We need our own bee smoker for hobby and part-time keepers: a small fire can with hand bellows that blows cool smoke over an open hive. Our dealers sell about 30,000 a year. The ones people bring back have burnt a hand or a hive wall, gone out on the grass, or jammed their lid when hot. The can's wall runs up to 250 °C, and it all lives outdoors. It should cost us no more than €9 to make.

It has to hold a litre of loose fuel and give at least half a litre of air per squeeze, one-handed, for no more than 35 N at the fingertips. No smoke or sparks may get sucked back into the bellows, and burning fuel mustn't blow out over the bees. It should stay alight when it's put down. The lid must stay with the smoker, stay open by itself for refilling, stay shut if the thing gets knocked over, and still shut cold on a can at full heat. A flat surface leant against the can must be kept at least 8 mm off the hot wall, over at least two-thirds of the way round. It stands up by itself, and it hangs on the lip of an open Langstroth box, which is 9.5 mm thick. Empty it stays under 1 kg, and with the lid shut it goes in a carton 310 mm high, 280 mm long and 140 mm wide inside.

We're a general metal housewares firm: wood and leather bench, plating line, spinning lathes, presses, welding, tube and wire work, powder coating, rolling. Foundries, plastics moulders, spring makers and fastener stockists are all within a day's drive.

The designer's answer:

**What the fire and the hand ask**

The fuel bed is taken at 500 °C and the can's wall at 250 °C. The keeper tamps fuel down with about 30 N. Smoker and fuel weigh up to 12.5 N, which may all hang on the hook. The bellows must also stand a 40 N squeeze against their stop.

**How wide a can**

A litre of fuel fits many shapes, but the carton doesn't. With the grate 38 mm up, a 70 mm bore needs 260 mm of fuel, which leaves 12 mm of the carton's height for a lid: too tall. A 130 mm can with only 8 mm of guard on each side is 146 mm wide: too wide. I take 102 mm outside, with the mouth 192 mm above the ground. Above the grate that holds π × 50.6² × 154 mm = 1.24 litres.

| Choice | Taken | Weighed against it | Why that loses |
|---|---|---|---|
| Can | rolled sheet, welded seam, seamed-on bottom | deep-drawn cup | its blank is about 296 mm across, 2.9 times the cup; that takes several draws and their tools, against the €9 |
| Air path | open jet into a fixed inlet | closed pipe with valves | the pipe needs a valve to keep smoke out of the bellows, and shuts off the draught between puffs |
| Lid | hinged, snaps past centre | loose push-on lid | it can be lost, and has to be put down hot |
| Guard | welded wire cage | pierced outer shell | the shell still needs feet and a hook; wire makes all three |

**Blowing without sucking back**

The bellows' outlet is a 12 mm bore in line with an 18 mm inlet, both 22.5 mm above the ground. Between them is an open gap of 21.5 mm. On the return stroke the bellows draw fresh air from that gap. The inlet never closes, so draught keeps feeding the fire.

Air then rises through 61 grate holes of 5 mm, 1,198 mm² against the inlet's 254 mm². It passes a screen with 127 holes of 5 mm, 2,494 mm² in all, and leaves by a spout of 18.7 mm bore, which leans away from the bellows. A screen with 24 holes of 10 mm would let out lumps twice as wide, and has only 1,885 mm².

**Half a litre per squeeze**

Boards 178 × 112 mm opening 19° sweep ½ × 178² × 0.332 × 112 = 0.59 litre. Boards 140 mm long would give 0.36. The inner board is fixed and the outer one swings on a leather strip across the narrow lower end.

The spring is 1.8 mm wire, 30 mm across, with four active coils: 79,000 × 1.8⁴ / (8 × 28.2³ × 4) = 1.16 N/mm. Pressed from 65 mm free to about 25 mm it pushes 46 N. It sits 80 mm up, so the hand feels 46 × 80/178 = 21 N at the top edge. The taut skin stops the boards at rest.

The fixed board stands 32 mm from the can on a stainless bracket. The bracket's cheeks conduct 16 W/mK × 79 mm² × 200 K / 33 mm = 7.7 W; mild steel would carry about three times that.

**A lid that holds, and shuts hot**

The lid's collar slips over a hem at the can's mouth, with 0.31 mm a side when cold. At 250 °C the mouth grows 51 × 17×10⁻⁶ × 230 = 0.2 mm a side, and the hinge, welded to the hot wall, draws a cold lid back as far again. With the hinge's play that leaves 0.31 − 0.2 − 0.2 + 0.14 = 0.05 mm at the front. The collar's curled foot seats on a bead round the can.

The catch needs no latch. The hem lies about 13 mm above the hinge axis, so the collar must spring past it: √(112.1² + 12.8²) + 0.7 − 113.1 = 0.4 mm. Hinge play takes 0.14 mm of that; the leaves and thin shells give the rest. With a cold lid on a can at full heat, the 0.4 mm becomes 0.8 mm. Open, the lid swings forward 163° and rests on the hook.

**Guard, feet and hook in one wire**

Ten vertical wires, two of them running on into the hook, stand every 30° over 270° of the can. Four hoops are welded outside them. The wires' feet turn in under the can and lift it 2.6 mm. The bellows end within half a millimetre of the ground, so they steady it.

Alone, these wires would leave gaps of 27 mm, through which a fingertip reaches the wall. So two straight 2 mm wires stand in each gap, 18 in all, and leave 8 mm. A stiff fingertip 12 mm across then dips 6 − √(7² − 5.1²) = 1.2 mm past the wires' centres, and the wall lies 7.3 mm behind them.

A surface that tilts in over the top hoop would touch the lid's collar, so the lid carries a wire bow on each side. From hoop to bow the surface passes the collar's curl at 61.7 + 3.8 × 27/41 = 64.2 mm from the can's axis. The curl ends at 55.5 mm, which leaves 8.7 mm. The bows are stainless, because zinc would spoil their welds to the collar. They stop short of the hook, so the open lid still rests on it.

If one wire of the hook takes all 12.5 N at its outer leg, the stress is 12.5 × 17 / 1.73 = 123 MPa, just over half of mild steel's yield. That leaves out the sideways pull on the leg as the bellows' weight tips the hung smoker, which must be added before plated mild steel is settled on. It costs less than stainless wire.

**Pieces and how they're made at 30,000 a year**

| Pieces | Material | Process, and what it asks |
|---|---|---|
| Barrel, collar | stainless 304, 0.38 mm | blank, roll, weld, form beads and hems, size on a plug; one thickness |
| Bottom | the same | blank, draw a lip, roll it over the barrel's hook; soft corners |
| Cone | the same | fan blank wrapped on a mandrel, lock seam; straight lines from base to tip |
| Spark screen, grate | 304, 0.38 and 0.61 mm | pierce and blank; webs wider than the sheet is thick |
| Hinge leaves, lift tab | 304, 0.91 mm | stamp, bend, curl |
| Bracket | 304, 0.61 mm | blank, pierce, bend; room for electrodes |
| Inlet tube | 304, 19 × 0.5 mm | saw, bead into the wall |
| Guard wires | mild steel, 2.6 and 2 mm | CNC bending, resistance welds, zinc plate; crossings that touch |
| Lid bows | 304, 2.6 mm | CNC bending, resistance welds; feet that lie on the collar |
| Boards | plywood, 8 mm | saw, rout round recesses, brand the warning |
| Skin, hinge strip | leather, 1 mm | steel-rule die; flat patterns |
| Edge strips | aluminium, 0.3 mm | blank with notched corners, fold |
| Spring | spring steel | coil, stress relieve, coat |

Stainless suits the can because aluminium is too weak at fire heat and zinc melts at 419 °C. At 0.38 mm the barrel's wall weighs about 180 g; 0.5 mm would add nearly 60 g.

Bought: four M4 × 8 flanged screws with T-nuts, two 3 mm rivets, an eyelet and 36 staples. The screws have hexagon sockets because only a key fits between head and guard.

**Putting it together**

1. Seam the bottom to the barrel and spot weld the barrel's hinge leaf.
2. Slide the welded, plated guard on from below. It is open at the back and springs 1.6 mm a side over the bottom's seam.
3. Bead in the inlet tube.
4. Thread the bracket on to the two middle hoops' straight ends, spot weld it to the barrel, pull the ends tight and bend them over.
5. Build the bellows on the bench: eyelet, T-nuts, spring, leather, edge strips, staples. Screw them to the bracket.
6. Rivet the tab to the cone, roll the collar's top edge over screen and cone, and weld on the lid's hinge leaf and bows.
7. Drop in the grate, seat the lid and curl the hinge's tongue round its bar.

**Check against the brief**

| Target | Verdict |
|---|---|
| Carton 310 × 280 × 140 mm | met: 276 × 248 × 131 mm |
| Under 1 kg | to be weighed again: about 0.95 kg as drawn, with the spring counted as wire, but a cover for the cone and a shield at the back come on top |
| 1 litre of fuel | met: 1.24 litres |
| 0.5 litre of air | met: 0.59 litre swept |
| 35 N squeeze | to be tested: 21 N from the spring, plus air and folding leather, with one hand spanning 91 mm at the top edge |
| Nothing sucked back | to be tested; the bellows breathe from the open gap |
| Stays alight | to be tested with the finer screen, tarred by use; the inlet is always open |
| Burning fuel kept in | partly missed: the screen stops lumps over 5 mm, not fine sparks; it must be pierced finer still before release, with the hole size settled by a test on glowing fuel, as fine holes tar up sooner |
| Lid stays with the smoker, stays open | met: hinged, rests at 163° |
| Stays shut when knocked over | to be tested: the catch has to hold the lid and the fuel behind it, and a smoker that falls sideways lands on the lid's bow |
| Cold lid on a 250 °C can | to be tested, but first collar and hem need more room: the 0.05 mm left at the front can vanish in rolling tolerances |
| 8 mm off the wall, two-thirds round | met: an upright surface stays 10.7 mm off the wall and 8.3 mm off its bead, over 270°; one that tilts in over the top hoop meets the lid's bow, 8.7 mm off the collar; tilted further, it can still touch the bare spout, which needs a wire ring of its own if it proves hot enough to scorch wood |
| Stands by itself | met: the feet bear 49 mm before the can's axis and the bellows 110 mm behind it, with the weight between |
| 9.5 mm lip | met, but only by 0.5 mm: 10.0 mm clear between hoop and hook; a lip swollen by damp may jam, so the hook must be bent wider |
| Outdoor life | to be tested; leather and plywood are the first to suffer |
| €9 | not costed; rolled can, plated wire and latchless lid serve it, the 18 thin wires and the lid's bows add to it; quotes and piece times have to settle it |

A test must show that no fingertip reaches the wall through the guard's 8 mm gaps. The back has to stay open for the bracket and bellows, so there the smoker needs a warning of the hot wall: the hot-surface sign, ISO 7010-W017, is branded into the swinging board's outer face, where the hand takes hold. A sign alone doesn't stop a burn: fingers gripping round the fixed board are in its 32 mm gap to the bare wall, so a shield has to be designed for it.

Keeping hands off the top is missed: the last 24 mm of wall above the top hoop, the collar, the bows welded to it and the cone can still burn a finger. That can't stay. Before release a cover has to be worked out that leaves spout, tab and hinge free, lets the lid rest open on the hook and, together with the shield, weighs less than the 50 g that are left. The model has neither this cover, nor the shield, nor the still finer screen, and its swinging board doesn't show the sign yet.

Still open:
- The hook doubles as the lid's stop, so a lid flung open can bend hook and hinge. The blow has to be worked out, and the stop stiffened to take it.
- The hinge leaf on the barrel works close to its yield when the lid is forced shut hot. It needs a springier arm or a shallower catch, worked out for repeated closing.

Trade-off I accept:
- The hook won't take a full 19 mm hive wall. It reaches down 46 mm, so in a shallow rebate its loop stands on the ledge.

design.py (build123d, millimetres) builds the pieces and their assembly, and ends with product, the parts list, where each made piece names the folder of its shop programs.

FILE: design.py
"""Bee smoker: a stainless fire can with a hinged cone lid, a wire guard and leather bellows."""
from math import atan, cos, degrees, radians, sin, sqrt, tan

from build123d import *


# Stock
SHEET = 0.38  # can and lid
PLATE = 0.61  # bracket and grate
LEAF = 0.91  # hinge and tab
WIRE, WIRE_END = 2.6, 0.3  # guard; its cut ends are chamfered

# Can; heights are above the floor, and a shell's radii are those of the middle of its sheet
BARREL_R = 51  # outside; its welded seam lies on the far side
WALL_R = BARREL_R - SHEET / 2
FLOOR_Z = WIRE  # the can stands on the guard's feet
MOUTH_Z = 192  # above the hinge, so that the collar springs over the mouth and past centre as it shuts
MOUTH_R = WALL_R - 0.2  # necked in above the bead, so that a cold lid shuts on a hot can
MOUTH_HEM_R, MOUTH_HEM = 0.5, 1.5  # turned outward and sized to slip in the collar with 0.3 a side
BEAD_Z, BEAD, BEAD_R = 173, 3.4, 2.5
SEAM_R, SEAM_HOOK = 0.6, 0.5  # the barrel's foot hooks into the bottom's lip
BOTTOM_R = WALL_R + 2 * SEAM_R + SHEET
INLET_Z, INLET_D, INLET_WALL, INLET_OUT = 22.5, 19, 0.5, 10
INLET_HOLE = INLET_D + 0.5  # the tube swells into it as it is beaded
INLET_BEAD = 1  # on each side of the wall
INLET_IN = 15  # it reaches in past the grate's legs, so that none can stand across it
GRATE_R, GRATE_H, GRATE_HOLE = 49, 35, 5
GRATE_RINGS = [(0, 1), (10, 6), (20, 12), (30, 18), (39, 24)]  # radius, holes
LEGS, LEG_W, LEG_R, LEG_BEND, LEG_RELIEF = 3, 12, 47.5, 1, 1.5
LEG_END_R = 5  # a leg that lands on the inlet tube slides off it

# Lid, shut
AJAR, WIDE_OPEN = 5, 158.4  # it sticks ajar on the barrel's mouth; wide open, the cone rests on the hook
HINGE_X, HINGE_Z = -61, 178.5
COLLAR_R, NECK_R, NECK_H, NECK_STEP = 52.3, 49.5, 4, 1.5
CURL_Z, CURL_R, CURL = 176, 1.5, 290  # the curl seats on the bead
CONE_Z, CONE_R, RIM_R = 202.5, 49.5, 51.3
RIM_CURL = 2.5 * SHEET  # the collar's top edge is rolled over the screen and down on to the cone's flange
FLANGE_R = 51.9
SPOUT_X, SPOUT_H, SPOUT_D, SPOUT_TILT = -66, 68, 19.5, 35
LOCK_W, LOCK_PLIES, LOCK_FROM = 3, 3, 3  # lock seam under the spout: its plies on the wall, and where it starts above the flange
SCREEN_HOLE, SCREEN_RINGS = 5, [(7.5 * k, 6 * k or 1) for k in range(7)]
BOW_AT, BOW_ARC, BOW_Z, BOW_R, BOW_TURN, BOW_FOOT = 75, 80, 190, 64.2, 7, 5  # one on each side keeps a tilted surface 8 off the collar
TAB_AT, TAB_PAD, TAB_W, TAB_END_R, TAB_NOTCH = 23, 22, 11, 5, 1.5
TAB_RUN, TAB_R, TAB_CURL, TAB_TIP = 24, 8.5, 128, 16
RIVET_D, RIVET_Y, RIVET_GRIP, RIVET_HOLE = 3, 6, 1.75, 3.2  # the flat pad bears on the cone's ridge, and a rivet draws it down on each side

# Hinge: the barrel leaf's tongue curls round the lid leaf's rolled bar, through its window
LEAF_W, TONGUE_W, SHOULDER, WINDOW_W, WINDOW_L = 14, 7, 3.5, 7.6, 6
BAR_R, BAR_ROLL, TONGUE_R, KNUCKLE, LEAF_SLOPE = 1.5, 295, 2.55, 310, 30
LID_LEAF_TOP, BARREL_LEAF_FOOT, BARREL_LEAF_KNEE, BARREL_LEAF_ARM = 194, 147, 166, 9
EAR_Y, EAR_L, EAR_R = 7.5, 10, 3  # each pad straddles its shell, and is spot welded in the middle and on both ears
LID_PAD_H, BARREL_PAD_H = 10, 18  # one row of welds on the collar, two on the barrel

# Guard
CAGE_R = 58
HOOP_R = CAGE_R + WIRE - 0.2  # the wires sink into each other as they are welded
UPRIGHT_ANGLES = [side * angle for side in (1, -1) for angle in range(45, 136, 30)]  # from the hook
INFILL, INFILL_FROM, INFILL_L = 2, 6, 146  # thinner wires, two in each gap, keep fingertips off the wall
INFILL_R = HOOP_R - (WIRE + INFILL) / 2 + 0.2
INFILL_ANGLES = [angle for angle in range(-125, 126, 10) if angle % 30 != 15]
FOOT_L = 16
FOOT_BEND, WIRE_BEND = 7, 4.5
KNEE_Z, TIP_Z = 152, 163
TIP_R = BARREL_R + WIRE / 2 - WIRE_END  # the tips bear on the barrel
HOOK_Y, HOOK_TOP, HOOK_R, HOOK_END = 15, 165, 8.5, 119  # it takes the 9.5 lip of a Langstroth box
HOOP_ZS, HOOP_ARC, HOOP_LEAD = (28, 149), 302, 2
TIE_ARC, TIE_BEND, UPPER_TAIL, LOWER_TAIL = 308.7, 62, 18, 9  # the ends are pulled tight and bent over the edges of the bracket's holes

# Bracket
BRACKET_Z, TIE_DZ = 81, 36
BOARD_X = 83  # the fixed board's outer face
BACK_Y, BACK_H, FLARE, BRACKET_BEND = 21.5, 87, 20, 2.5
SADDLE = 18  # the back hugs the barrel over this angle each way, for two rows of spot welds
LUG_L, LUG_R, WAIST_H, WAIST_R = 11, 7, 65, 2
FOOT_H, FOOT_Y, FOOT_R = 80, 48, 3
TIE_AT, TIE_HOLE = 4.8, 3.5
SCREW_Y, SCREW_DZ, SCREW_HOLE = 42, 34.5, 4.5
SCREW_D, SCREW_L = 4, 8
SCREW_FLANGE, SCREW_RIM, SCREW_HEAD, SCREW_DOME = 9.2, 0.8, 7.6, 2.2  # flanged button head to ISO 7380-2
SCREW_KEY, SCREW_SOCKET = 2.5, 1.3  # a hexagon socket, as only a key has room between the head and the guard

# Bellows
BOARD_L, BOARD_W = 178, 112
BOARD_Z = 7.9  # the bellows end level with the guard's feet, not below them, so that the can stands upright
BOARD_T = 8
OPEN, FOLD_W = 19, 32  # the angle at rest; the width over both boards at the bottom
BEVEL = OPEN / 2  # the boards' ends lie in the flat top and bottom of the skin
SKIN = 1
STRIP, BAND, LIP, MITRE, NOTCH = 0.3, 12, 7, 0.5, 1.4  # edge strip: sheet, its two legs, the gap and relief at a corner
STAPLE_AT, STAPLE_W, STAPLE_WIRE = 4.5, 5.7, (1, 1.25)
STAPLE_L = 10
SIDE_STAPLES, SIDE_PITCH, END_STAPLES, END_PITCH = 5, 35, 4, 26
EYELET_FLANGE, EYELET_WALL = 18, 0.5
EYELET_D, EYELET_CLINCH = 13, 15
NUT_D, NUT_L, NUT_FLANGE = 5.5, 7, 15  # M4 T-nut
SPRING_AT, SPRING_D, SPRING_WIRE, SPRING_COILS, SPRING_FREE = 80, 30, 1.8, 4, 65
SEAT_D, SEAT_DEPTH = 32.5, 4.5

UP = (Align.CENTER, Align.CENTER, Align.MIN)
LID = Pos(HINGE_X, 0, HINGE_Z) * Rot(0, -AJAR, 0) * Pos(-HINGE_X, 0, -HINGE_Z)
SPOUT = Plane(Pos(SPOUT_X, 0, SPOUT_H) * Rot(0, -SPOUT_TILT, 0))
RIDGE = (SPOUT.from_local_coords((SPOUT_D / 2, 0)) - Vector(CONE_R, 0)).normalized()  # up the cone's back
TAB = Plane(Vector(CONE_R, 0) + RIDGE * TAB_AT, x_dir=RIDGE, z_dir=(RIDGE.Z, 0, -RIDGE.X))
CHEEK = Plane(Pos(BARREL_R + PLATE / 2, BACK_Y) * Rot(0, 0, FLARE) * Rot(90, 0, 0))
CHEEK_L = (BOARD_X - BARREL_R - PLATE) / cos(radians(FLARE))
WEDGE = Pos(BOARD_X, 0, BOARD_Z) * Rot(0, BEVEL, 0) * Pos(FOLD_W / 2, 0, 0)  # on the bellows' hinge line
FIXED = WEDGE * Pos(-FOLD_W / 2, 0, 0) * Rot(0, -BEVEL, 0) * Plane((0, 0, 0), (0, 0, 1), (1, 0, 0)).location
SWING = WEDGE * Rot(0, 0, 180) * WEDGE.inverse() * FIXED
SLANT = Vector(0, 0, 1).rotate(Axis.Y, -BEVEL)  # along a board's bevelled ends
WEDGE_H = BOARD_L * SLANT.Z
OUTLET_AT = INLET_Z - BOARD_Z
SCREWS = [(BRACKET_Z - BOARD_Z + dz, y) for dz in (-SCREW_DZ, SCREW_DZ) for y in (-SCREW_Y, SCREW_Y)]
SEATS = [(board * Pos(SPRING_AT, 0, BOARD_T - SEAT_DEPTH)).position for board in (FIXED, SWING)]
SPRING_L = (SEATS[1] - SEATS[0]).length - SPRING_D * tan(radians(BEVEL))


def polar(length, angle):
    return Vector(length, 0).rotate(Axis.Z, angle)


def ring_holes(rings):
    return [polar(r, 360 * k / n) for r, n in rings for k in range(n)]


def turned(line):
    """A shell of sheet about z, from the middle line of its section."""
    with BuildPart() as shell:
        with BuildSketch(Plane.XZ):
            trace(line, SHEET)
        revolve(axis=Axis.Z)
    return shell.part


def round_wire(line):
    with BuildPart() as rod:
        with BuildSketch(Plane(line @ 0, z_dir=line % 0)):
            Circle(WIRE / 2)
        sweep(path=line)
        chamfer(rod.faces().filter_by(GeomType.PLANE).edges(), WIRE_END)
    return rod.part


def make_barrel():
    with BuildLine() as section:
        wall = FilletPolyline((WALL_R, FLOOR_Z + 1.5 * SHEET + SEAM_R), (WALL_R, BEAD_Z - BEAD), (WALL_R + BEAD, BEAD_Z),
                              (MOUTH_R, BEAD_Z + BEAD + WALL_R - MOUTH_R), (MOUTH_R, MOUTH_Z - MOUTH_HEM_R - SHEET / 2), radius=BEAD_R)
        foot = JernArc(wall @ 0, (0, -1), SEAM_R, 180)
        PolarLine(foot @ 1, SEAM_HOOK, 90)
        mouth = JernArc(wall @ 1, (0, 1), MOUTH_HEM_R, -180)
        PolarLine(mouth @ 1, MOUTH_HEM, -90)
    with BuildPart() as barrel:
        add(turned(section.line))
        with BuildSketch(Plane.YZ), Locations((0, INLET_Z)):
            Circle(INLET_HOLE / 2)
        extrude(amount=2 * BARREL_R, mode=Mode.SUBTRACT)
    return barrel.part


def make_bottom():
    top = 3 * SHEET + SEAM_R + SEAM_HOOK
    with BuildLine() as section:
        FilletPolyline((0, SHEET / 2), (BOTTOM_R, SHEET / 2), (BOTTOM_R, top), (BARREL_R, top), radius=[SEAM_R + SHEET, 1.5 * SHEET])
    return turned(section.line)


def make_inlet_tube():
    """A short tube that grips the barrel's wall between two beads."""
    inside = BARREL_R - SHEET
    with BuildPart() as tube:
        with BuildSketch(Plane.YZ.offset(BARREL_R - INLET_IN)):
            Circle(INLET_D / 2)
        extrude(amount=INLET_IN + INLET_OUT)
        for d, low, high in ((INLET_D + 2 * INLET_BEAD, inside - INLET_BEAD, inside), (INLET_HOLE, inside, BARREL_R),
                             (INLET_D + 2 * INLET_BEAD, BARREL_R, BARREL_R + INLET_BEAD)):
            with BuildPart():
                with BuildSketch(Plane.YZ):
                    Circle(d / 2)
                extrude(amount=BARREL_R + INLET_OUT)
                Cylinder(high, 2 * INLET_D, mode=Mode.INTERSECT)
                Cylinder(low, 2 * INLET_D, mode=Mode.SUBTRACT)
        with BuildSketch(Plane.YZ):
            Circle(INLET_D / 2 - INLET_WALL)
        extrude(amount=BARREL_R + INLET_OUT, mode=Mode.SUBTRACT)
    return tube.part


def leg_line():
    with BuildLine() as line:
        FilletPolyline((LEG_R - 2 * LEG_BEND, PLATE / 2), (LEG_R, PLATE / 2), (LEG_R, SHEET - GRATE_H), radius=LEG_BEND)
    return line.wire()


def grate_plate():
    with BuildSketch() as plate:
        Circle(GRATE_R)
        with PolarLocations(LEG_R - 2 * LEG_BEND, LEGS):
            Rectangle(LEG_W, LEG_W + 2 * LEG_RELIEF, align=(Align.MIN, Align.CENTER), mode=Mode.SUBTRACT)
    return plate.sketch


def make_grate():
    with BuildPart() as leg:
        with BuildSketch(Plane.XZ):
            trace(leg_line(), PLATE)
        extrude(amount=LEG_W / 2, both=True)
        fillet(leg.edges().filter_by(Axis.X).group_by(Axis.Z)[0], LEG_END_R)
    with BuildPart() as grate:
        extrude(grate_plate(), PLATE)
        with PolarLocations(0, LEGS):
            add(leg.part)
        with Locations(*ring_holes(GRATE_RINGS)):
            Hole(GRATE_HOLE / 2)
    return grate.part


def make_collar():
    top, step = CONE_Z - RIM_CURL, CONE_Z - NECK_H
    with BuildLine() as section:
        wall = FilletPolyline((RIM_R, top), (NECK_R, top), (NECK_R, step), (COLLAR_R, step - NECK_STEP), (COLLAR_R, CURL_Z), radius=[1.5 * SHEET, NECK_STEP, NECK_STEP])
        JernArc(wall @ 0, (1, 0), RIM_CURL, 270)
        JernArc(wall @ 1, (0, -1), CURL_R, CURL)
    return turned(section.line)


def make_screen():
    with BuildPart() as screen:
        Cylinder(RIM_R, SHEET, align=UP)
        with Locations(*ring_holes(SCREEN_RINGS)):
            Hole(SCREEN_HOLE / 2)
    return screen.part


def make_cone():
    """A slanting funnel with a lock seam, and a flange for the collar."""
    front = SPOUT.from_local_coords((-SPOUT_D / 2, 0)) - Vector(-CONE_R, 0)
    walls = SHEET * front.length / front.Z, SHEET / RIDGE.Z  # front and back, measured level
    with BuildPart() as bore:
        with BuildSketch() as base, Locations(((walls[0] - walls[1]) / 2, 0)):
            Ellipse(CONE_R - walls[0], CONE_R - sum(walls) / 2, rotation=90)
        with BuildSketch(SPOUT):
            Circle(SPOUT_D / 2 - SHEET)
        loft()
    with BuildPart() as cone:
        with BuildSketch():
            Circle(CONE_R)
        with BuildSketch(SPOUT):
            Circle(SPOUT_D / 2)
        loft()
        add(bore.part, mode=Mode.SUBTRACT)
        with BuildSketch(Plane((-CONE_R, 0, 0), (0, 1, 0), front).offset(LOCK_FROM)), Locations((0, (LOCK_PLIES - 0.5) * SHEET / 2)):
            RectangleRounded(LOCK_W, (LOCK_PLIES + 0.5) * SHEET, SHEET)
        extrude(amount=front.length - LOCK_FROM)
        with BuildSketch():
            Circle(FLANGE_R)
            add(base.sketch, mode=Mode.SUBTRACT)
        extrude(amount=-SHEET)
        with Locations(TAB), Locations((0, RIVET_Y), (0, -RIVET_Y)):
            Cylinder(RIVET_HOLE / 2, 4 * RIVET_GRIP, mode=Mode.SUBTRACT)
    return cone.part


def tab_line():
    with BuildLine() as line:
        run = Line((0, LEAF / 2), (TAB_RUN, LEAF / 2))
        curl = JernArc(run @ 1, (1, 0), TAB_R, TAB_CURL)
        PolarLine(curl @ 1, TAB_TIP, TAB_CURL)
    return line.wire()


def tab_pad():
    with BuildSketch() as pad:
        Circle(TAB_PAD / 2)
        with Locations((-TAB_PAD / 2 - TAB_W / 2 + TAB_NOTCH, 0)):
            Circle(TAB_W / 2, mode=Mode.SUBTRACT)
    return pad.sketch


def make_tab():
    with BuildPart() as tab:
        with BuildSketch(Plane.XZ):
            trace(tab_line(), LEAF)
        extrude(amount=TAB_W / 2, both=True)
        fillet(tab.edges().filter_by(lambda e: abs(e.length - LEAF) < 0.01).group_by(Axis.Z)[-1], TAB_END_R)
        extrude(tab_pad(), LEAF)
        with Locations((0, RIVET_Y), (0, -RIVET_Y)):
            Hole(RIVET_HOLE / 2)
    return tab.part


def lid_bow_line():
    """About the lid's axis: an arc whose ends turn in and lie on the collar."""
    half, seat = BOW_ARC / 2, COLLAR_R + (SHEET + WIRE) / 2 - 0.1
    out, along = polar(1, 180 - half), polar(1, 90 - half)
    side = [out * BOW_R + along * BOW_TURN, out * seat + along * BOW_TURN, out * seat - along * BOW_FOOT]
    bends = [WIRE_BEND] * 2
    with BuildLine() as line:
        FilletPolyline(*[(p.X, -p.Y) for p in side[::-1]], (-BOW_R / cos(radians(half)), 0), *side, radius=[*bends, BOW_R, *bends])
    return line.wire()


def make_lid_bow():
    return round_wire(lid_bow_line())


def ear_angle(radius):
    """So far an ear is bent to lie on a shell of that outside radius."""
    return 2 * degrees(atan(EAR_Y / (radius + LEAF / 2)))


def leaf_pad(radius, z, height):
    """About the hinge's axis: a pad with two ears, from z upward."""
    corner = Vector(-radius - LEAF / 2 - HINGE_X, EAR_Y)
    tip = corner + polar(EAR_L, 90 - ear_angle(radius))
    with BuildPart() as pad:
        with BuildSketch(Plane.XY.offset(z - HINGE_Z)):
            with BuildLine():
                FilletPolyline((tip.X, -tip.Y), (corner.X, -corner.Y), corner, tip, radius=BAR_R)
            trace(line_width=LEAF)
        extrude(amount=height)
        ends = pad.edges().group_by(Axis.Y)
        fillet(ends[1] + ends[-2], EAR_R)
    return pad.part


def lid_leaf_line():
    """About the hinge's axis: pad, arm and the rolled bar."""
    x, bar = -COLLAR_R - (SHEET + LEAF) / 2 - HINGE_X, polar(BAR_R, LEAF_SLOPE - 90)
    with BuildLine() as line:
        arm = FilletPolyline((x, LID_LEAF_TOP - HINGE_Z), (x, bar.Y + (x - bar.X) * tan(radians(LEAF_SLOPE))), bar, radius=BAR_R)
        JernArc(bar, arm % 1, BAR_R, -BAR_ROLL)
    return line.wire()


def make_lid_leaf():
    with BuildPart() as leaf:
        with BuildSketch(Plane.XZ):
            trace(lid_leaf_line(), LEAF)
        extrude(amount=LEAF_W / 2, both=True)
        with Locations(Rot(0, -LEAF_SLOPE, 0) * Pos(WINDOW_L / 2, 0, -BAR_R)):
            Box(WINDOW_L, WINDOW_W, LEAF + 0.01, mode=Mode.SUBTRACT)
        add(leaf_pad(COLLAR_R + SHEET / 2, LID_LEAF_TOP - LID_PAD_H, LID_PAD_H))
    return leaf.part


def barrel_leaf_line(curl=KNUCKLE):
    """About the hinge's axis: pad, a step round the bead, arm and tongue."""
    x, root = -BARREL_R - LEAF / 2 - HINGE_X, polar(TONGUE_R, -90 - LEAF_SLOPE)
    with BuildLine() as line:
        arm = FilletPolyline((x, BARREL_LEAF_FOOT - HINGE_Z), (x, BARREL_LEAF_KNEE - HINGE_Z),
                             root + polar(BARREL_LEAF_ARM, -LEAF_SLOPE), root, radius=BAR_R)
        JernArc(root, arm % 1, TONGUE_R, -curl)
    return line.wire()


def make_barrel_leaf(line=None):
    with BuildPart() as leaf:
        with BuildSketch(Plane.XZ):
            trace(line or barrel_leaf_line(), LEAF)
        extrude(amount=LEAF_W / 2, both=True)
        with Locations(Rot(0, LEAF_SLOPE, 0)), Locations((SHOULDER, LEAF_W / 2), (SHOULDER, -LEAF_W / 2)):
            Box(2 * LEAF_W, LEAF_W - TONGUE_W, 2 * LEAF_W, align=(Align.MAX, Align.CENTER, Align.CENTER), mode=Mode.SUBTRACT)
        add(leaf_pad(BARREL_R, BARREL_LEAF_FOOT, BARREL_PAD_H))
    return leaf.part


def upright_line():
    with BuildLine() as line:
        FilletPolyline((FOOT_L - CAGE_R, 0, WIRE / 2), (-CAGE_R, 0, WIRE / 2), (-CAGE_R, 0, KNEE_Z), (-TIP_R, 0, TIP_Z), radius=[FOOT_BEND, WIRE_BEND])
    return line.wire()


def hook_line():
    x, z = -sqrt(CAGE_R**2 - HOOK_Y**2), HOOK_TOP - HOOK_R
    out = x - 2 * HOOK_R
    with BuildLine() as line:
        for y in (-HOOK_Y, HOOK_Y):
            FilletPolyline((x + FOOT_L, y, WIRE / 2), (x, y, WIRE / 2), (x, y, z), radius=FOOT_BEND)
            ThreePointArc((x, y, z), (x - HOOK_R, y, HOOK_TOP), (out, y, z))
        FilletPolyline((out, -HOOK_Y, z), (out, -HOOK_Y, HOOK_END), (out, HOOK_Y, HOOK_END), (out, HOOK_Y, z), radius=WIRE_BEND)
    return line.wire()


def hoop_line():
    with BuildLine() as line:
        arc = CenterArc((0, 0), HOOP_R, 180 - HOOP_ARC / 2, HOOP_ARC)
        PolarLine(arc @ 0, HOOP_LEAD, direction=-(arc % 0))
        PolarLine(arc @ 1, HOOP_LEAD, direction=arc % 1)
    return line.wire()


def tie_hoop_line(tail):
    """A hoop whose ends pass through the bracket and are bent over."""
    with BuildLine() as line:
        arc = CenterArc((0, 0), HOOP_R, 180 - TIE_ARC / 2, TIE_ARC)
        for end, way in ((arc @ 0, -(arc % 0)), (arc @ 1, arc % 1)):
            knee = end + way * (HOOP_LEAD + WIRE_BEND * tan(radians(TIE_BEND / 2)))
            rise = way * cos(radians(TIE_BEND)) + Vector(0, 0, sin(radians(TIE_BEND)))
            FilletPolyline(end, knee, knee + rise * (tail + WIRE), radius=WIRE_BEND)
    return line.wire()


def make_upright():
    return round_wire(upright_line())


def make_infill_wire():
    with BuildPart() as rod:
        with Locations((-INFILL_R, 0, INFILL_FROM)):
            Cylinder(INFILL / 2, INFILL_L, align=UP)
        chamfer(rod.faces().filter_by(GeomType.PLANE).edges(), WIRE_END)
    return rod.part


def make_hook():
    return round_wire(hook_line())

def make_hoop():
    return round_wire(hoop_line())


def make_upper_tie_hoop():
    return round_wire(tie_hoop_line(UPPER_TAIL))


def make_lower_tie_hoop():
    return round_wire(tie_hoop_line(LOWER_TAIL))


def bracket_line():
    """The section: foot, cheek, saddle, cheek and foot."""
    back, toe = BARREL_R + PLATE / 2, CHEEK.from_local_coords((CHEEK_L, 0))
    heel = Axis(polar(back, SADDLE), polar(1, SADDLE + 90)).intersect(Axis(CHEEK.origin, CHEEK.x_dir))
    side, bends = [heel, toe, Vector(toe.X, FOOT_Y)], [BRACKET_BEND] * 2
    with BuildLine() as line:
        FilletPolyline(*[(p.X, -p.Y) for p in side[::-1]], (back / cos(radians(SADDLE)), 0), *side, radius=[*bends, back, *bends])
    return line.wire()


def cheek_outline(start, end):
    """Lug, waist and wing, along the cheek from where it passes the back of the barrel."""
    upper = [(start, BACK_H / 2), (LUG_L, BACK_H / 2), (LUG_L, WAIST_H / 2), (CHEEK_L - BRACKET_BEND, FOOT_H / 2), (end, FOOT_H / 2)]
    with BuildSketch() as outline:
        Polygon(*[(u, -v) for u, v in upper], *upper[::-1], align=None)
        for height, radius in ((BACK_H, LUG_R), (WAIST_H, WAIST_R)):
            fillet([v for v in outline.vertices() if abs(v.X - LUG_L) + abs(abs(v.Y) - height / 2) < 0.01], radius)
    return outline.sketch


def make_bracket():
    with BuildPart() as bracket:
        with BuildSketch():
            trace(bracket_line(), PLATE)
        extrude(amount=BACK_H / 2, both=True)
        split(bisect_by=Plane.XZ, keep=Keep.BOTTOM)
        with BuildSketch(CHEEK):
            add(cheek_outline(-BACK_H, BACK_H))
            with Locations((TIE_AT, TIE_DZ), (TIE_AT, -TIE_DZ)):
                Circle(TIE_HOLE / 2, mode=Mode.SUBTRACT)
        extrude(amount=FOOT_Y, both=True, mode=Mode.INTERSECT)
        fillet(bracket.edges().filter_by(Axis.X).group_by(Axis.Y)[-1], FOOT_R)
        with BuildSketch(Plane.YZ), Locations((SCREW_Y, SCREW_DZ), (SCREW_Y, -SCREW_DZ)):
            Circle(SCREW_HOLE / 2)
        extrude(amount=BOARD_X, mode=Mode.SUBTRACT)
        mirror(about=Plane.XZ)
    return bracket.part


def make_swinging_board():
    with BuildPart() as board:
        with BuildSketch():
            Rectangle(BOARD_L, BOARD_W, align=(Align.MIN, Align.CENTER))
        extrude(amount=BOARD_T / SLANT.Z, dir=SLANT)
        with Locations((SPRING_AT, 0, BOARD_T)):
            Hole(SEAT_D / 2, SEAT_DEPTH)
    return board.part


def make_fixed_board():
    with BuildPart() as board:
        add(make_swinging_board())
        with Locations((OUTLET_AT, 0)):
            Hole(EYELET_D / 2)
        with Locations(*SCREWS):
            Hole(NUT_D / 2)
    return board.part

def skin_line():
    """Round the boards' edges; the two ends meet under the hinge strip, which seals them."""
    y, low, high = (BOARD_W + SKIN) / 2, -1.5 * SKIN, WEDGE_H + SKIN / 2
    with BuildLine() as line:
        FilletPolyline((SKIN / 10, low), (y, low), (y, high), (-y, high), (-y, low), (-SKIN / 10, low), radius=1.5 * SKIN)
    return line.wire()


def make_hinge_strip():  # leather across the narrow end, on which the board swings
    with BuildPart() as strip:
        with BuildSketch():
            RectangleRounded(FOLD_W - SKIN, BOARD_W, SKIN)
        extrude(amount=SKIN)
    return strip.part


def make_skin():
    with BuildPart() as skin:
        with BuildSketch(Plane.YZ):
            trace(skin_line(), SKIN)
        extrude(amount=BOARD_L, both=True)
        for board in (FIXED, SWING):
            split(bisect_by=Plane(WEDGE.inverse() * board))
    return skin.part


def strip_frame():
    """An L section folded round a board, with mitred lips; its ends meet at the bottom."""
    length, rim, corner = BOARD_L + SKIN, SKIN + STRIP, 2 * SKIN + STRIP
    with BuildPart() as strip:
        for grow, mode in ((STRIP, Mode.ADD), (0, Mode.SUBTRACT)):
            with BuildPart(mode=mode) as tray:
                with BuildSketch(Plane(SLANT * -grow)), Locations((BOARD_L - length / 2, 0)):
                    RectangleRounded(length + 2 * (SKIN + grow), BOARD_W + 2 * (SKIN + grow), 2 * SKIN + grow)
                extrude(amount=BAND, dir=SLANT)
                fillet(tray.edges().group_by(Axis.Z)[0], STRIP + grow)
        with BuildSketch(Plane(SLANT * NOTCH)), Locations((BOARD_L - length / 2, 0)):
            Rectangle(length + 2 * (rim - LIP), BOARD_W + 2 * (rim - LIP))
            for x, y in ((1, 1), (1, -1), (-1, 1), (-1, -1)):
                with Locations((x * (length / 2 + rim), y * (BOARD_W / 2 + rim))):
                    Rectangle(2 * corner, 2 * corner)
                    Rectangle(4 * LIP, MITRE, rotation=45 * x * y)
        extrude(amount=-BAND, dir=SLANT, mode=Mode.SUBTRACT)
        Box(3 * LIP, STRIP, 2 * BAND, mode=Mode.SUBTRACT)
    return strip.part


def staple_rows():
    """Round a board: both long edges, then the top and the bottom."""
    rim = SKIN + STRIP
    along = [BOARD_L / 2 + (k - (SIDE_STAPLES - 1) / 2) * SIDE_PITCH for k in range(SIDE_STAPLES)]
    across = [(k - (END_STAPLES - 1) / 2) * END_PITCH for k in range(END_STAPLES)]
    sides = [[Pos(x, s * (BOARD_W / 2 + rim), STAPLE_AT) * Rot(-90 * s, 0, 0) for x in along] for s in (1, -1)]
    ends = [[Pos(x, y, 0) * Rot(0, -BEVEL, 0) * Pos(s * rim, 0, STAPLE_AT) * Rot(0, 90 * s, 90) for y in across] for x, s in ((BOARD_L, 1), (-SKIN, -1))]
    return sides + ends


def make_edge_strip():
    with BuildPart() as strip:
        add(strip_frame())
        with Locations(*sum(staple_rows(), [])), GridLocations(STAPLE_W - STAPLE_WIRE[0], 0, 2, 1):
            Box(*[size - 0.08 for size in STAPLE_WIRE], 2 * SKIN, mode=Mode.SUBTRACT)  # pierced by the staples, and tight on them
    return strip.part


def make_spring():
    """It bows between its slanted seats; drawn straight, at the length of its shorter side"""
    with BuildPart() as spring:
        Cylinder(SPRING_D / 2, SPRING_L, align=UP)
        Hole(SPRING_D / 2 - SPRING_WIRE)
    return spring.part


def make_staple():
    thick, wide = STAPLE_WIRE
    with BuildPart() as staple:
        with BuildSketch(Plane.XZ):
            with BuildLine():
                x = (STAPLE_W - thick) / 2
                FilletPolyline((-x, -STAPLE_L), (-x, thick / 2), (x, thick / 2), (x, -STAPLE_L), radius=0.6 * thick)
            trace(line_width=thick)
        extrude(amount=wide / 2, both=True)
    return staple.part


def make_eyelet():
    with BuildPart() as eyelet:
        Cylinder(EYELET_D / 2, BOARD_T, align=UP)
        for z, d in ((-EYELET_WALL, EYELET_FLANGE), (BOARD_T, EYELET_CLINCH)):
            with Locations((0, 0, z)):
                Cylinder(d / 2, EYELET_WALL, align=UP)
        Hole(EYELET_D / 2 - EYELET_WALL)
    return eyelet.part


def make_t_nut():
    with BuildPart() as nut:
        Cylinder(NUT_FLANGE / 2, 1, align=UP)
        with Locations((0, 0, -NUT_L)):
            Cylinder(NUT_D / 2, NUT_L, align=UP)
        Hole(SCREW_D / 2)
    return nut.part


def make_screw():
    with BuildPart() as screw:
        with BuildSketch(Plane.XZ):
            with BuildLine():
                Polyline((0, SCREW_DOME), (0, -SCREW_L), (SCREW_D / 2, -SCREW_L), (SCREW_D / 2, 0), (SCREW_FLANGE / 2, 0),
                         (SCREW_FLANGE / 2, SCREW_RIM / 2), (SCREW_HEAD / 2, SCREW_RIM))
                TangentArc((0, SCREW_DOME), (SCREW_HEAD / 2, SCREW_RIM), tangent=(1, 0))
            make_face()
        revolve(axis=Axis.Z)
        with BuildSketch(Plane.XY.offset(SCREW_DOME)):
            RegularPolygon(SCREW_KEY / 2, 6, major_radius=False)
        extrude(amount=-SCREW_SOCKET, mode=Mode.SUBTRACT)
    return screw.part


def make_rivet():
    with BuildPart() as rivet:
        with BuildSketch(Plane.XZ):
            with BuildLine():
                head, rise = 0.875 * RIVET_D, 0.6 * RIVET_D
                Polyline((head, 0), (RIVET_D / 2, 0), (RIVET_D / 2, -RIVET_GRIP), (head, -RIVET_GRIP))
                TangentArc((0, rise), (head, 0), tangent=(1, 0))
                TangentArc((0, -RIVET_GRIP - rise), (head, -RIVET_GRIP), tangent=(1, 0))
                Line((0, rise), (0, -RIVET_GRIP - rise))
            make_face()
        revolve(axis=Axis.Z)
    return rivet.part


if __name__ == "__main__":
    upright, hoop, strip, staple = make_upright(), make_hoop(), make_edge_strip(), make_staple()
    rivet, screw, t_nut = make_rivet(), make_screw(), make_t_nut()
    infill, bow = make_infill_wire(), make_lid_bow()
    cone_place = LID * Pos(0, 0, CONE_Z)
    rows = [[board * place for place in row] for board in (FIXED, SWING) for row in staple_rows()]
    spring_way = (SEATS[1] - SEATS[0]).normalized()
    spring_ends = [(SEATS[0] + SEATS[1] + spring_way * length) / 2 for length in (-SPRING_L, SPRING_L)]
    assembly = Compound(children=[
        Pos(0, 0, 0) * make_barrel(),  # Barrel-1
        Pos(0, 0, FLOOR_Z) * make_bottom(),  # Bottom-1
        Pos(0, 0, INLET_Z) * make_inlet_tube(),  # Inlet tube-1
        Pos(0, 0, FLOOR_Z + GRATE_H) * Rot(0, 0, 180) * make_grate(),  # Grate-1
        Pos(0, 0, BRACKET_Z) * make_bracket(),  # Bracket-1
        Pos(HINGE_X, 0, HINGE_Z) * make_barrel_leaf(),  # Barrel leaf-1
        LID * Pos(HINGE_X, 0, HINGE_Z) * make_lid_leaf(),  # Lid leaf-1
        LID * make_collar(),  # Collar-1
        cone_place * Pos(0, 0, -2 * SHEET) * make_screen(),  # Spark screen-1
        cone_place * make_cone(),  # Cone-1
        cone_place * TAB.location * make_tab(),  # Lift tab-1
        *[cone_place * TAB.location * Pos(0, y, LEAF) * rivet for y in (-RIVET_Y, RIVET_Y)],  # Rivet
        *[LID * Pos(0, 0, BOW_Z) * Rot(0, 0, angle) * bow for angle in (-BOW_AT, BOW_AT)],  # Lid bow
        *[Rot(0, 0, angle) * upright for angle in UPRIGHT_ANGLES],  # Upright
        *[Rot(0, 0, angle) * infill for angle in INFILL_ANGLES],  # Infill wire
        Pos(0, 0, 0) * make_hook(),  # Hook-1
        *[Pos(0, 0, z) * hoop for z in HOOP_ZS],  # Hoop
        Pos(0, 0, BRACKET_Z + TIE_DZ) * make_upper_tie_hoop(),  # Upper tie hoop-1
        Pos(0, 0, BRACKET_Z - TIE_DZ) * Rot(180, 0, 0) * make_lower_tie_hoop(),  # Lower tie hoop-1
        FIXED * make_fixed_board(),  # Fixed board-1
        SWING * make_swinging_board(),  # Swinging board-1
        FIXED * Pos(OUTLET_AT, 0) * make_eyelet(),  # Eyelet-1
        *[FIXED * Pos(x, y, BOARD_T) * t_nut for x, y in SCREWS],  # T-nut
        *[FIXED * Pos(x, y, -PLATE) * Rot(180, 0, 0) * screw for x, y in SCREWS],  # Screw
        Plane(spring_ends[0], z_dir=spring_way).location * make_spring(),  # Spring-1
        WEDGE * Pos(0, 0, -SKIN) * make_hinge_strip(),  # Hinge strip-1
        WEDGE * make_skin(),  # Skin-1
        *[board * strip for board in (FIXED, SWING)],  # Edge strip
        *[place * staple for row in rows for place in row],  # Staple
    ])

    def copies(name, first, last):
        return [f"{name}-{k}" for k in range(first, last + 1)]

    def made(name, material="stainless steel 304", finish="polished stainless steel", **more):
        return {name: {"folder": name.lower().replace(" ", "_"), "material": material, "finish": finish, **more}}

    staples = len(rows[0] + rows[1] + rows[2] + rows[3])
    row_ends = [sum(map(len, rows[:k])) for k in range(len(rows) + 1)]
    uprights = copies("Upright", 1, len(UPRIGHT_ANGLES))
    infills = copies("Infill wire", 1, len(INFILL_ANGLES))
    bows = copies("Lid bow", 1, 2)
    hoops = ["Hoop-2", "Upper tie hoop-1", "Lower tie hoop-1", "Hoop-1"]
    guard = dict(material="mild steel S235", finish="zinc steel")
    leather = dict(material="leather", finish="#d9d5d2 leather")
    product = {
        "name": "Bee smoker",
        "yearly": 30000,
        "pieces": {
            **made("Barrel", set=True, flexible=True),  # its thin open end springs a few tenths under the collar
            **made("Bottom", set=True), **made("Inlet tube", finish="stainless steel", set=True),
            **made("Grate", finish="stainless steel"), **made("Bracket"), **made("Barrel leaf", set=True), **made("Lid leaf"),
            **made("Collar", set=True), **made("Cone"), **made("Lift tab"), **made("Spark screen", finish="stainless steel"),
            **made("Lid bow", finish="stainless steel"), **made("Infill wire", **guard),
            **made("Upright", **guard), **made("Hook", **guard), **made("Hoop", **guard),
            **made("Upper tie hoop", **guard, set=True), **made("Lower tie hoop", **guard, set=True),
            **made("Fixed board", "plywood", "beech"), **made("Swinging board", "plywood", "beech"),
            **made("Skin", **leather), **made("Hinge strip", **leather),
            **made("Edge strip", "aluminium 3003-H14", "aluminium", set=True),
            **made("Spring", "spring steel", "zinc steel"),
            "Rivet": {"bought": f"RIVET {RIVET_D}x{RIVET_GRIP}", "material": "stainless steel 304", "finish": "stainless steel"},
            "Screw": {"bought": "flanged button head screw M4 x 8, hexagon socket, with locking and sealing patch", "material": "steel", "finish": "zinc steel",
                      "threads": [{"male": True, "d": SCREW_D, "pitch": 0.7, "from": [0, 0, 0], "to": [0, 0, -SCREW_L]}]},
            "T-nut": {"bought": "pronged T-nut M4 x 7", "material": "steel", "finish": "zinc steel",
                      "threads": [{"male": False, "d": SCREW_D, "pitch": 0.7, "from": [0, 0, -NUT_L], "to": [0, 0, 1]}]},
            "Eyelet": {"bought": "eyelet 12 x 10, nickel plated", "material": "brass", "finish": "nickel", "set": True},
            "Staple": {"bought": "staple 5.7 x 10, series 90, galvanised", "material": "steel", "finish": "zinc steel"},
        },
        "bodies": {
            "can": ["Barrel-1"],
            "lid": ["Collar-1", "Spark screen-1", "Cone-1", "Lift tab-1", "Rivet-1", "Rivet-2", "Lid leaf-1", *bows],
            "swinging board": ["Swinging board-1", "Edge strip-2", *copies("Staple", staples + 1, 2 * staples)],
        },
        "joins": [
            ["Bottom-1", "Barrel-1", "crimp"], ["Collar-1", "Cone-1", "crimp"], ["Collar-1", "Spark screen-1", "crimp"],  # rolled seams
            ["Inlet tube-1", "Barrel-1", "stake"],
            *[[pin, sheet, "stake"] for pin in copies("Rivet", 1, 2) for sheet in ("Lift tab-1", "Cone-1")],  # upset, they fill their holes
            ["Bracket-1", "Barrel-1", "weld"], ["Barrel leaf-1", "Barrel-1", "weld"], ["Lid leaf-1", "Collar-1", "weld"],  # spot welds, several each
            *[[rod, "Collar-1", "weld"] for rod in bows],  # at both feet
            *[[ring, rod, "weld"] for ring in hoops for rod in [*uprights, *infills, "Hook-1"]],  # resistance welds at the crossings
            ["Grate-1", "Bottom-1", "rests"],
            ["Eyelet-1", "Fixed board-1", "stake"],
            *[[nut, "Fixed board-1", "press"] for nut in copies("T-nut", 1, 4)],  # held by their prongs, which aren't drawn
            *[[hide, board, "glue"] for hide in ("Skin-1", "Hinge strip-1") for board in ("Fixed board-1", "Swinging board-1")],  # then stapled
            ["Skin-1", "Hinge strip-1", "glue"],
        ],
        "joints": [
            {"name": "lid", "type": "hinge", "on": "can", "moves": "lid", "at": [HINGE_X, 0, HINGE_Z], "axis": [0, -1, 0],
             "range": [-AJAR, WIDE_OPEN], "holds_by": ["Collar-1", "Barrel-1"]},  # the collar rubs over the mouth's hem, past centre; 5 to 15 N at the tab
            {"name": "squeeze", "type": "hinge", "on": "can", "moves": "swinging board", "at": WEDGE.position, "axis": [0, -1, 0],
             "range": [0, OPEN + 1], "flexes": "Hinge strip-1"},  # it ends as the edge strips close on the skin's folds, which aren't drawn
        ],
        "stops": [{"joint": "lid", "at": -AJAR, "between": ["Collar-1", "Barrel-1"]}, {"joint": "lid", "at": WIDE_OPEN, "between": ["Cone-1", "Hook-1"]}],
        "slings": [["Skin-1", "can", "swinging board"]],
        "springs": [{"copy": "Spring-1", "from": ["can", spring_ends[0]], "to": ["swinging board", spring_ends[1]]}],
        "order": [
            {"group": "guard", "steps": [
                {"put": hoops}, {"put": ["Hook-1"], "path": [[3, 0, 0], [0, 0, 180]]},
                *[{"put": [rod], "from": polar(1, angle), "travel": 15} for rod, angle in zip(uprights + infills, UPRIGHT_ANGLES + INFILL_ANGLES)]]},
            {"group": "lid", "steps": [
                {"put": ["Cone-1"]}, {"put": ["Lift tab-1"], "from": (cone_place * TAB.location).z_axis.direction, "travel": 30},
                {"put": ["Rivet-1", "Rivet-2"], "from": (cone_place * TAB.location).z_axis.direction, "travel": 30},
                {"put": ["Spark screen-1"], "from": -LID.z_axis.direction, "travel": 30},
                {"put": ["Collar-1"], "from": -LID.z_axis.direction, "travel": 50},
                {"put": ["Lid leaf-1"], "from": [-1, 0, 0], "travel": 40},
                *[{"put": [rod], "from": -(LID * Rot(0, 0, angle)).x_axis.direction, "travel": 20} for rod, angle in zip(bows, (-BOW_AT, BOW_AT))]]},
            {"group": "bellows", "steps": [
                {"put": ["Fixed board-1"]}, {"put": ["Eyelet-1"], "from": [-1, 0, 0], "travel": 20},
                {"put": copies("T-nut", 1, 4), "from": [1, 0, 0], "travel": 20},
                {"put": ["Spring-1"], "from": spring_way, "travel": 20},
                {"put": ["Swinging board-1"], "from": spring_way, "travel": 40},
                {"put": ["Hinge strip-1"], "from": -WEDGE.z_axis.direction, "travel": 10},
                {"put": ["Skin-1"], "in_place": "wound"},  # wrapped once round the boards
                {"put": ["Edge strip-1"], "from": -WEDGE.x_axis.direction, "travel": 30},
                {"put": ["Edge strip-2"], "from": WEDGE.x_axis.direction, "travel": 30},
                *[{"put": copies("Staple", row_ends[k] + 1, row_ends[k + 1]), "from": row[0].z_axis.direction, "travel": 20} for k, row in enumerate(rows)]]},
            {"put": ["Barrel-1"]},
            {"put": ["Bottom-1"], "from": [0, 0, -1], "travel": 20},
            {"put": ["Barrel leaf-1"], "from": [-1, 0, 0], "travel": 30},
            {"put": ["@guard"], "from": [0, 0, -1], "travel": 180},  # open at the back, it springs 1.6 a side over the bottom's seam
            {"put": ["Inlet tube-1"], "from": [1, 0, 0], "travel": 40},
            # The bracket goes on the tie hoops' straight ends as a key goes on a ring: one cheek on and along to the upright, the other in, and back.
            {"put": ["Bracket-1"], "from": [1, 0, 0], "travel": 40},
            {"put": ["@bellows"], "from": [1, 0, 0], "travel": 40},
            {"put": copies("Screw", 1, 4), "from": [-1, 0, 0], "travel": 12},  # by the short leg of a 2.5 key, swung outside the cheeks
            {"put": ["Grate-1"], "from": [0, 0, 1], "travel": 200},
            {"put": ["@lid"], "from": [0, 0, 1], "travel": 40},  # the tongue is curled round the bar with the lid seated
        ],
        "carries": [{"on": ["Grate-1"], "newtons": 3}],  # a charge of fuel
        "spec": {
            "size": [255, 132, 280], "grams": 950, "hot": {"Grate-1": 500, "Barrel-1": 250},
            "loads": [{"on": "Hook-1", "newtons": 12.5, "way": [0, 0, 1], "at": [-CAGE_R - HOOK_R, HOOK_Y, HOOK_TOP]}, {"joint": "squeeze", "newtons": 40},
                      {"on": "Grate-1", "newtons": 30, "way": [0, 0, -1]}],  # fuel is tamped down
            "flows": [{"of": "air", "bar": 0.01, "in": (WEDGE * Pos(0, 0, 2 * OUTLET_AT)).position, "out": [BOARD_X + 1, 0, INLET_Z], "bore": 10},
                      {"of": "air", "bar": 0.001, "in": [BARREL_R + INLET_OUT / 2, 0, INLET_Z], "out": SPOUT.offset(-SPOUT_D / 4).origin + (0, 0, CONE_Z), "open": {"lid": -AJAR}, "bore": 15}],
        },
        "show": [{"move": {"lid": WIDE_OPEN}, "seconds": 1.3}, {"move": {"lid": -AJAR}, "seconds": 1.3},
                 *[{"move": {"squeeze": angle}, "seconds": 0.9} for angle in (OPEN, 0) * 2]],
    }
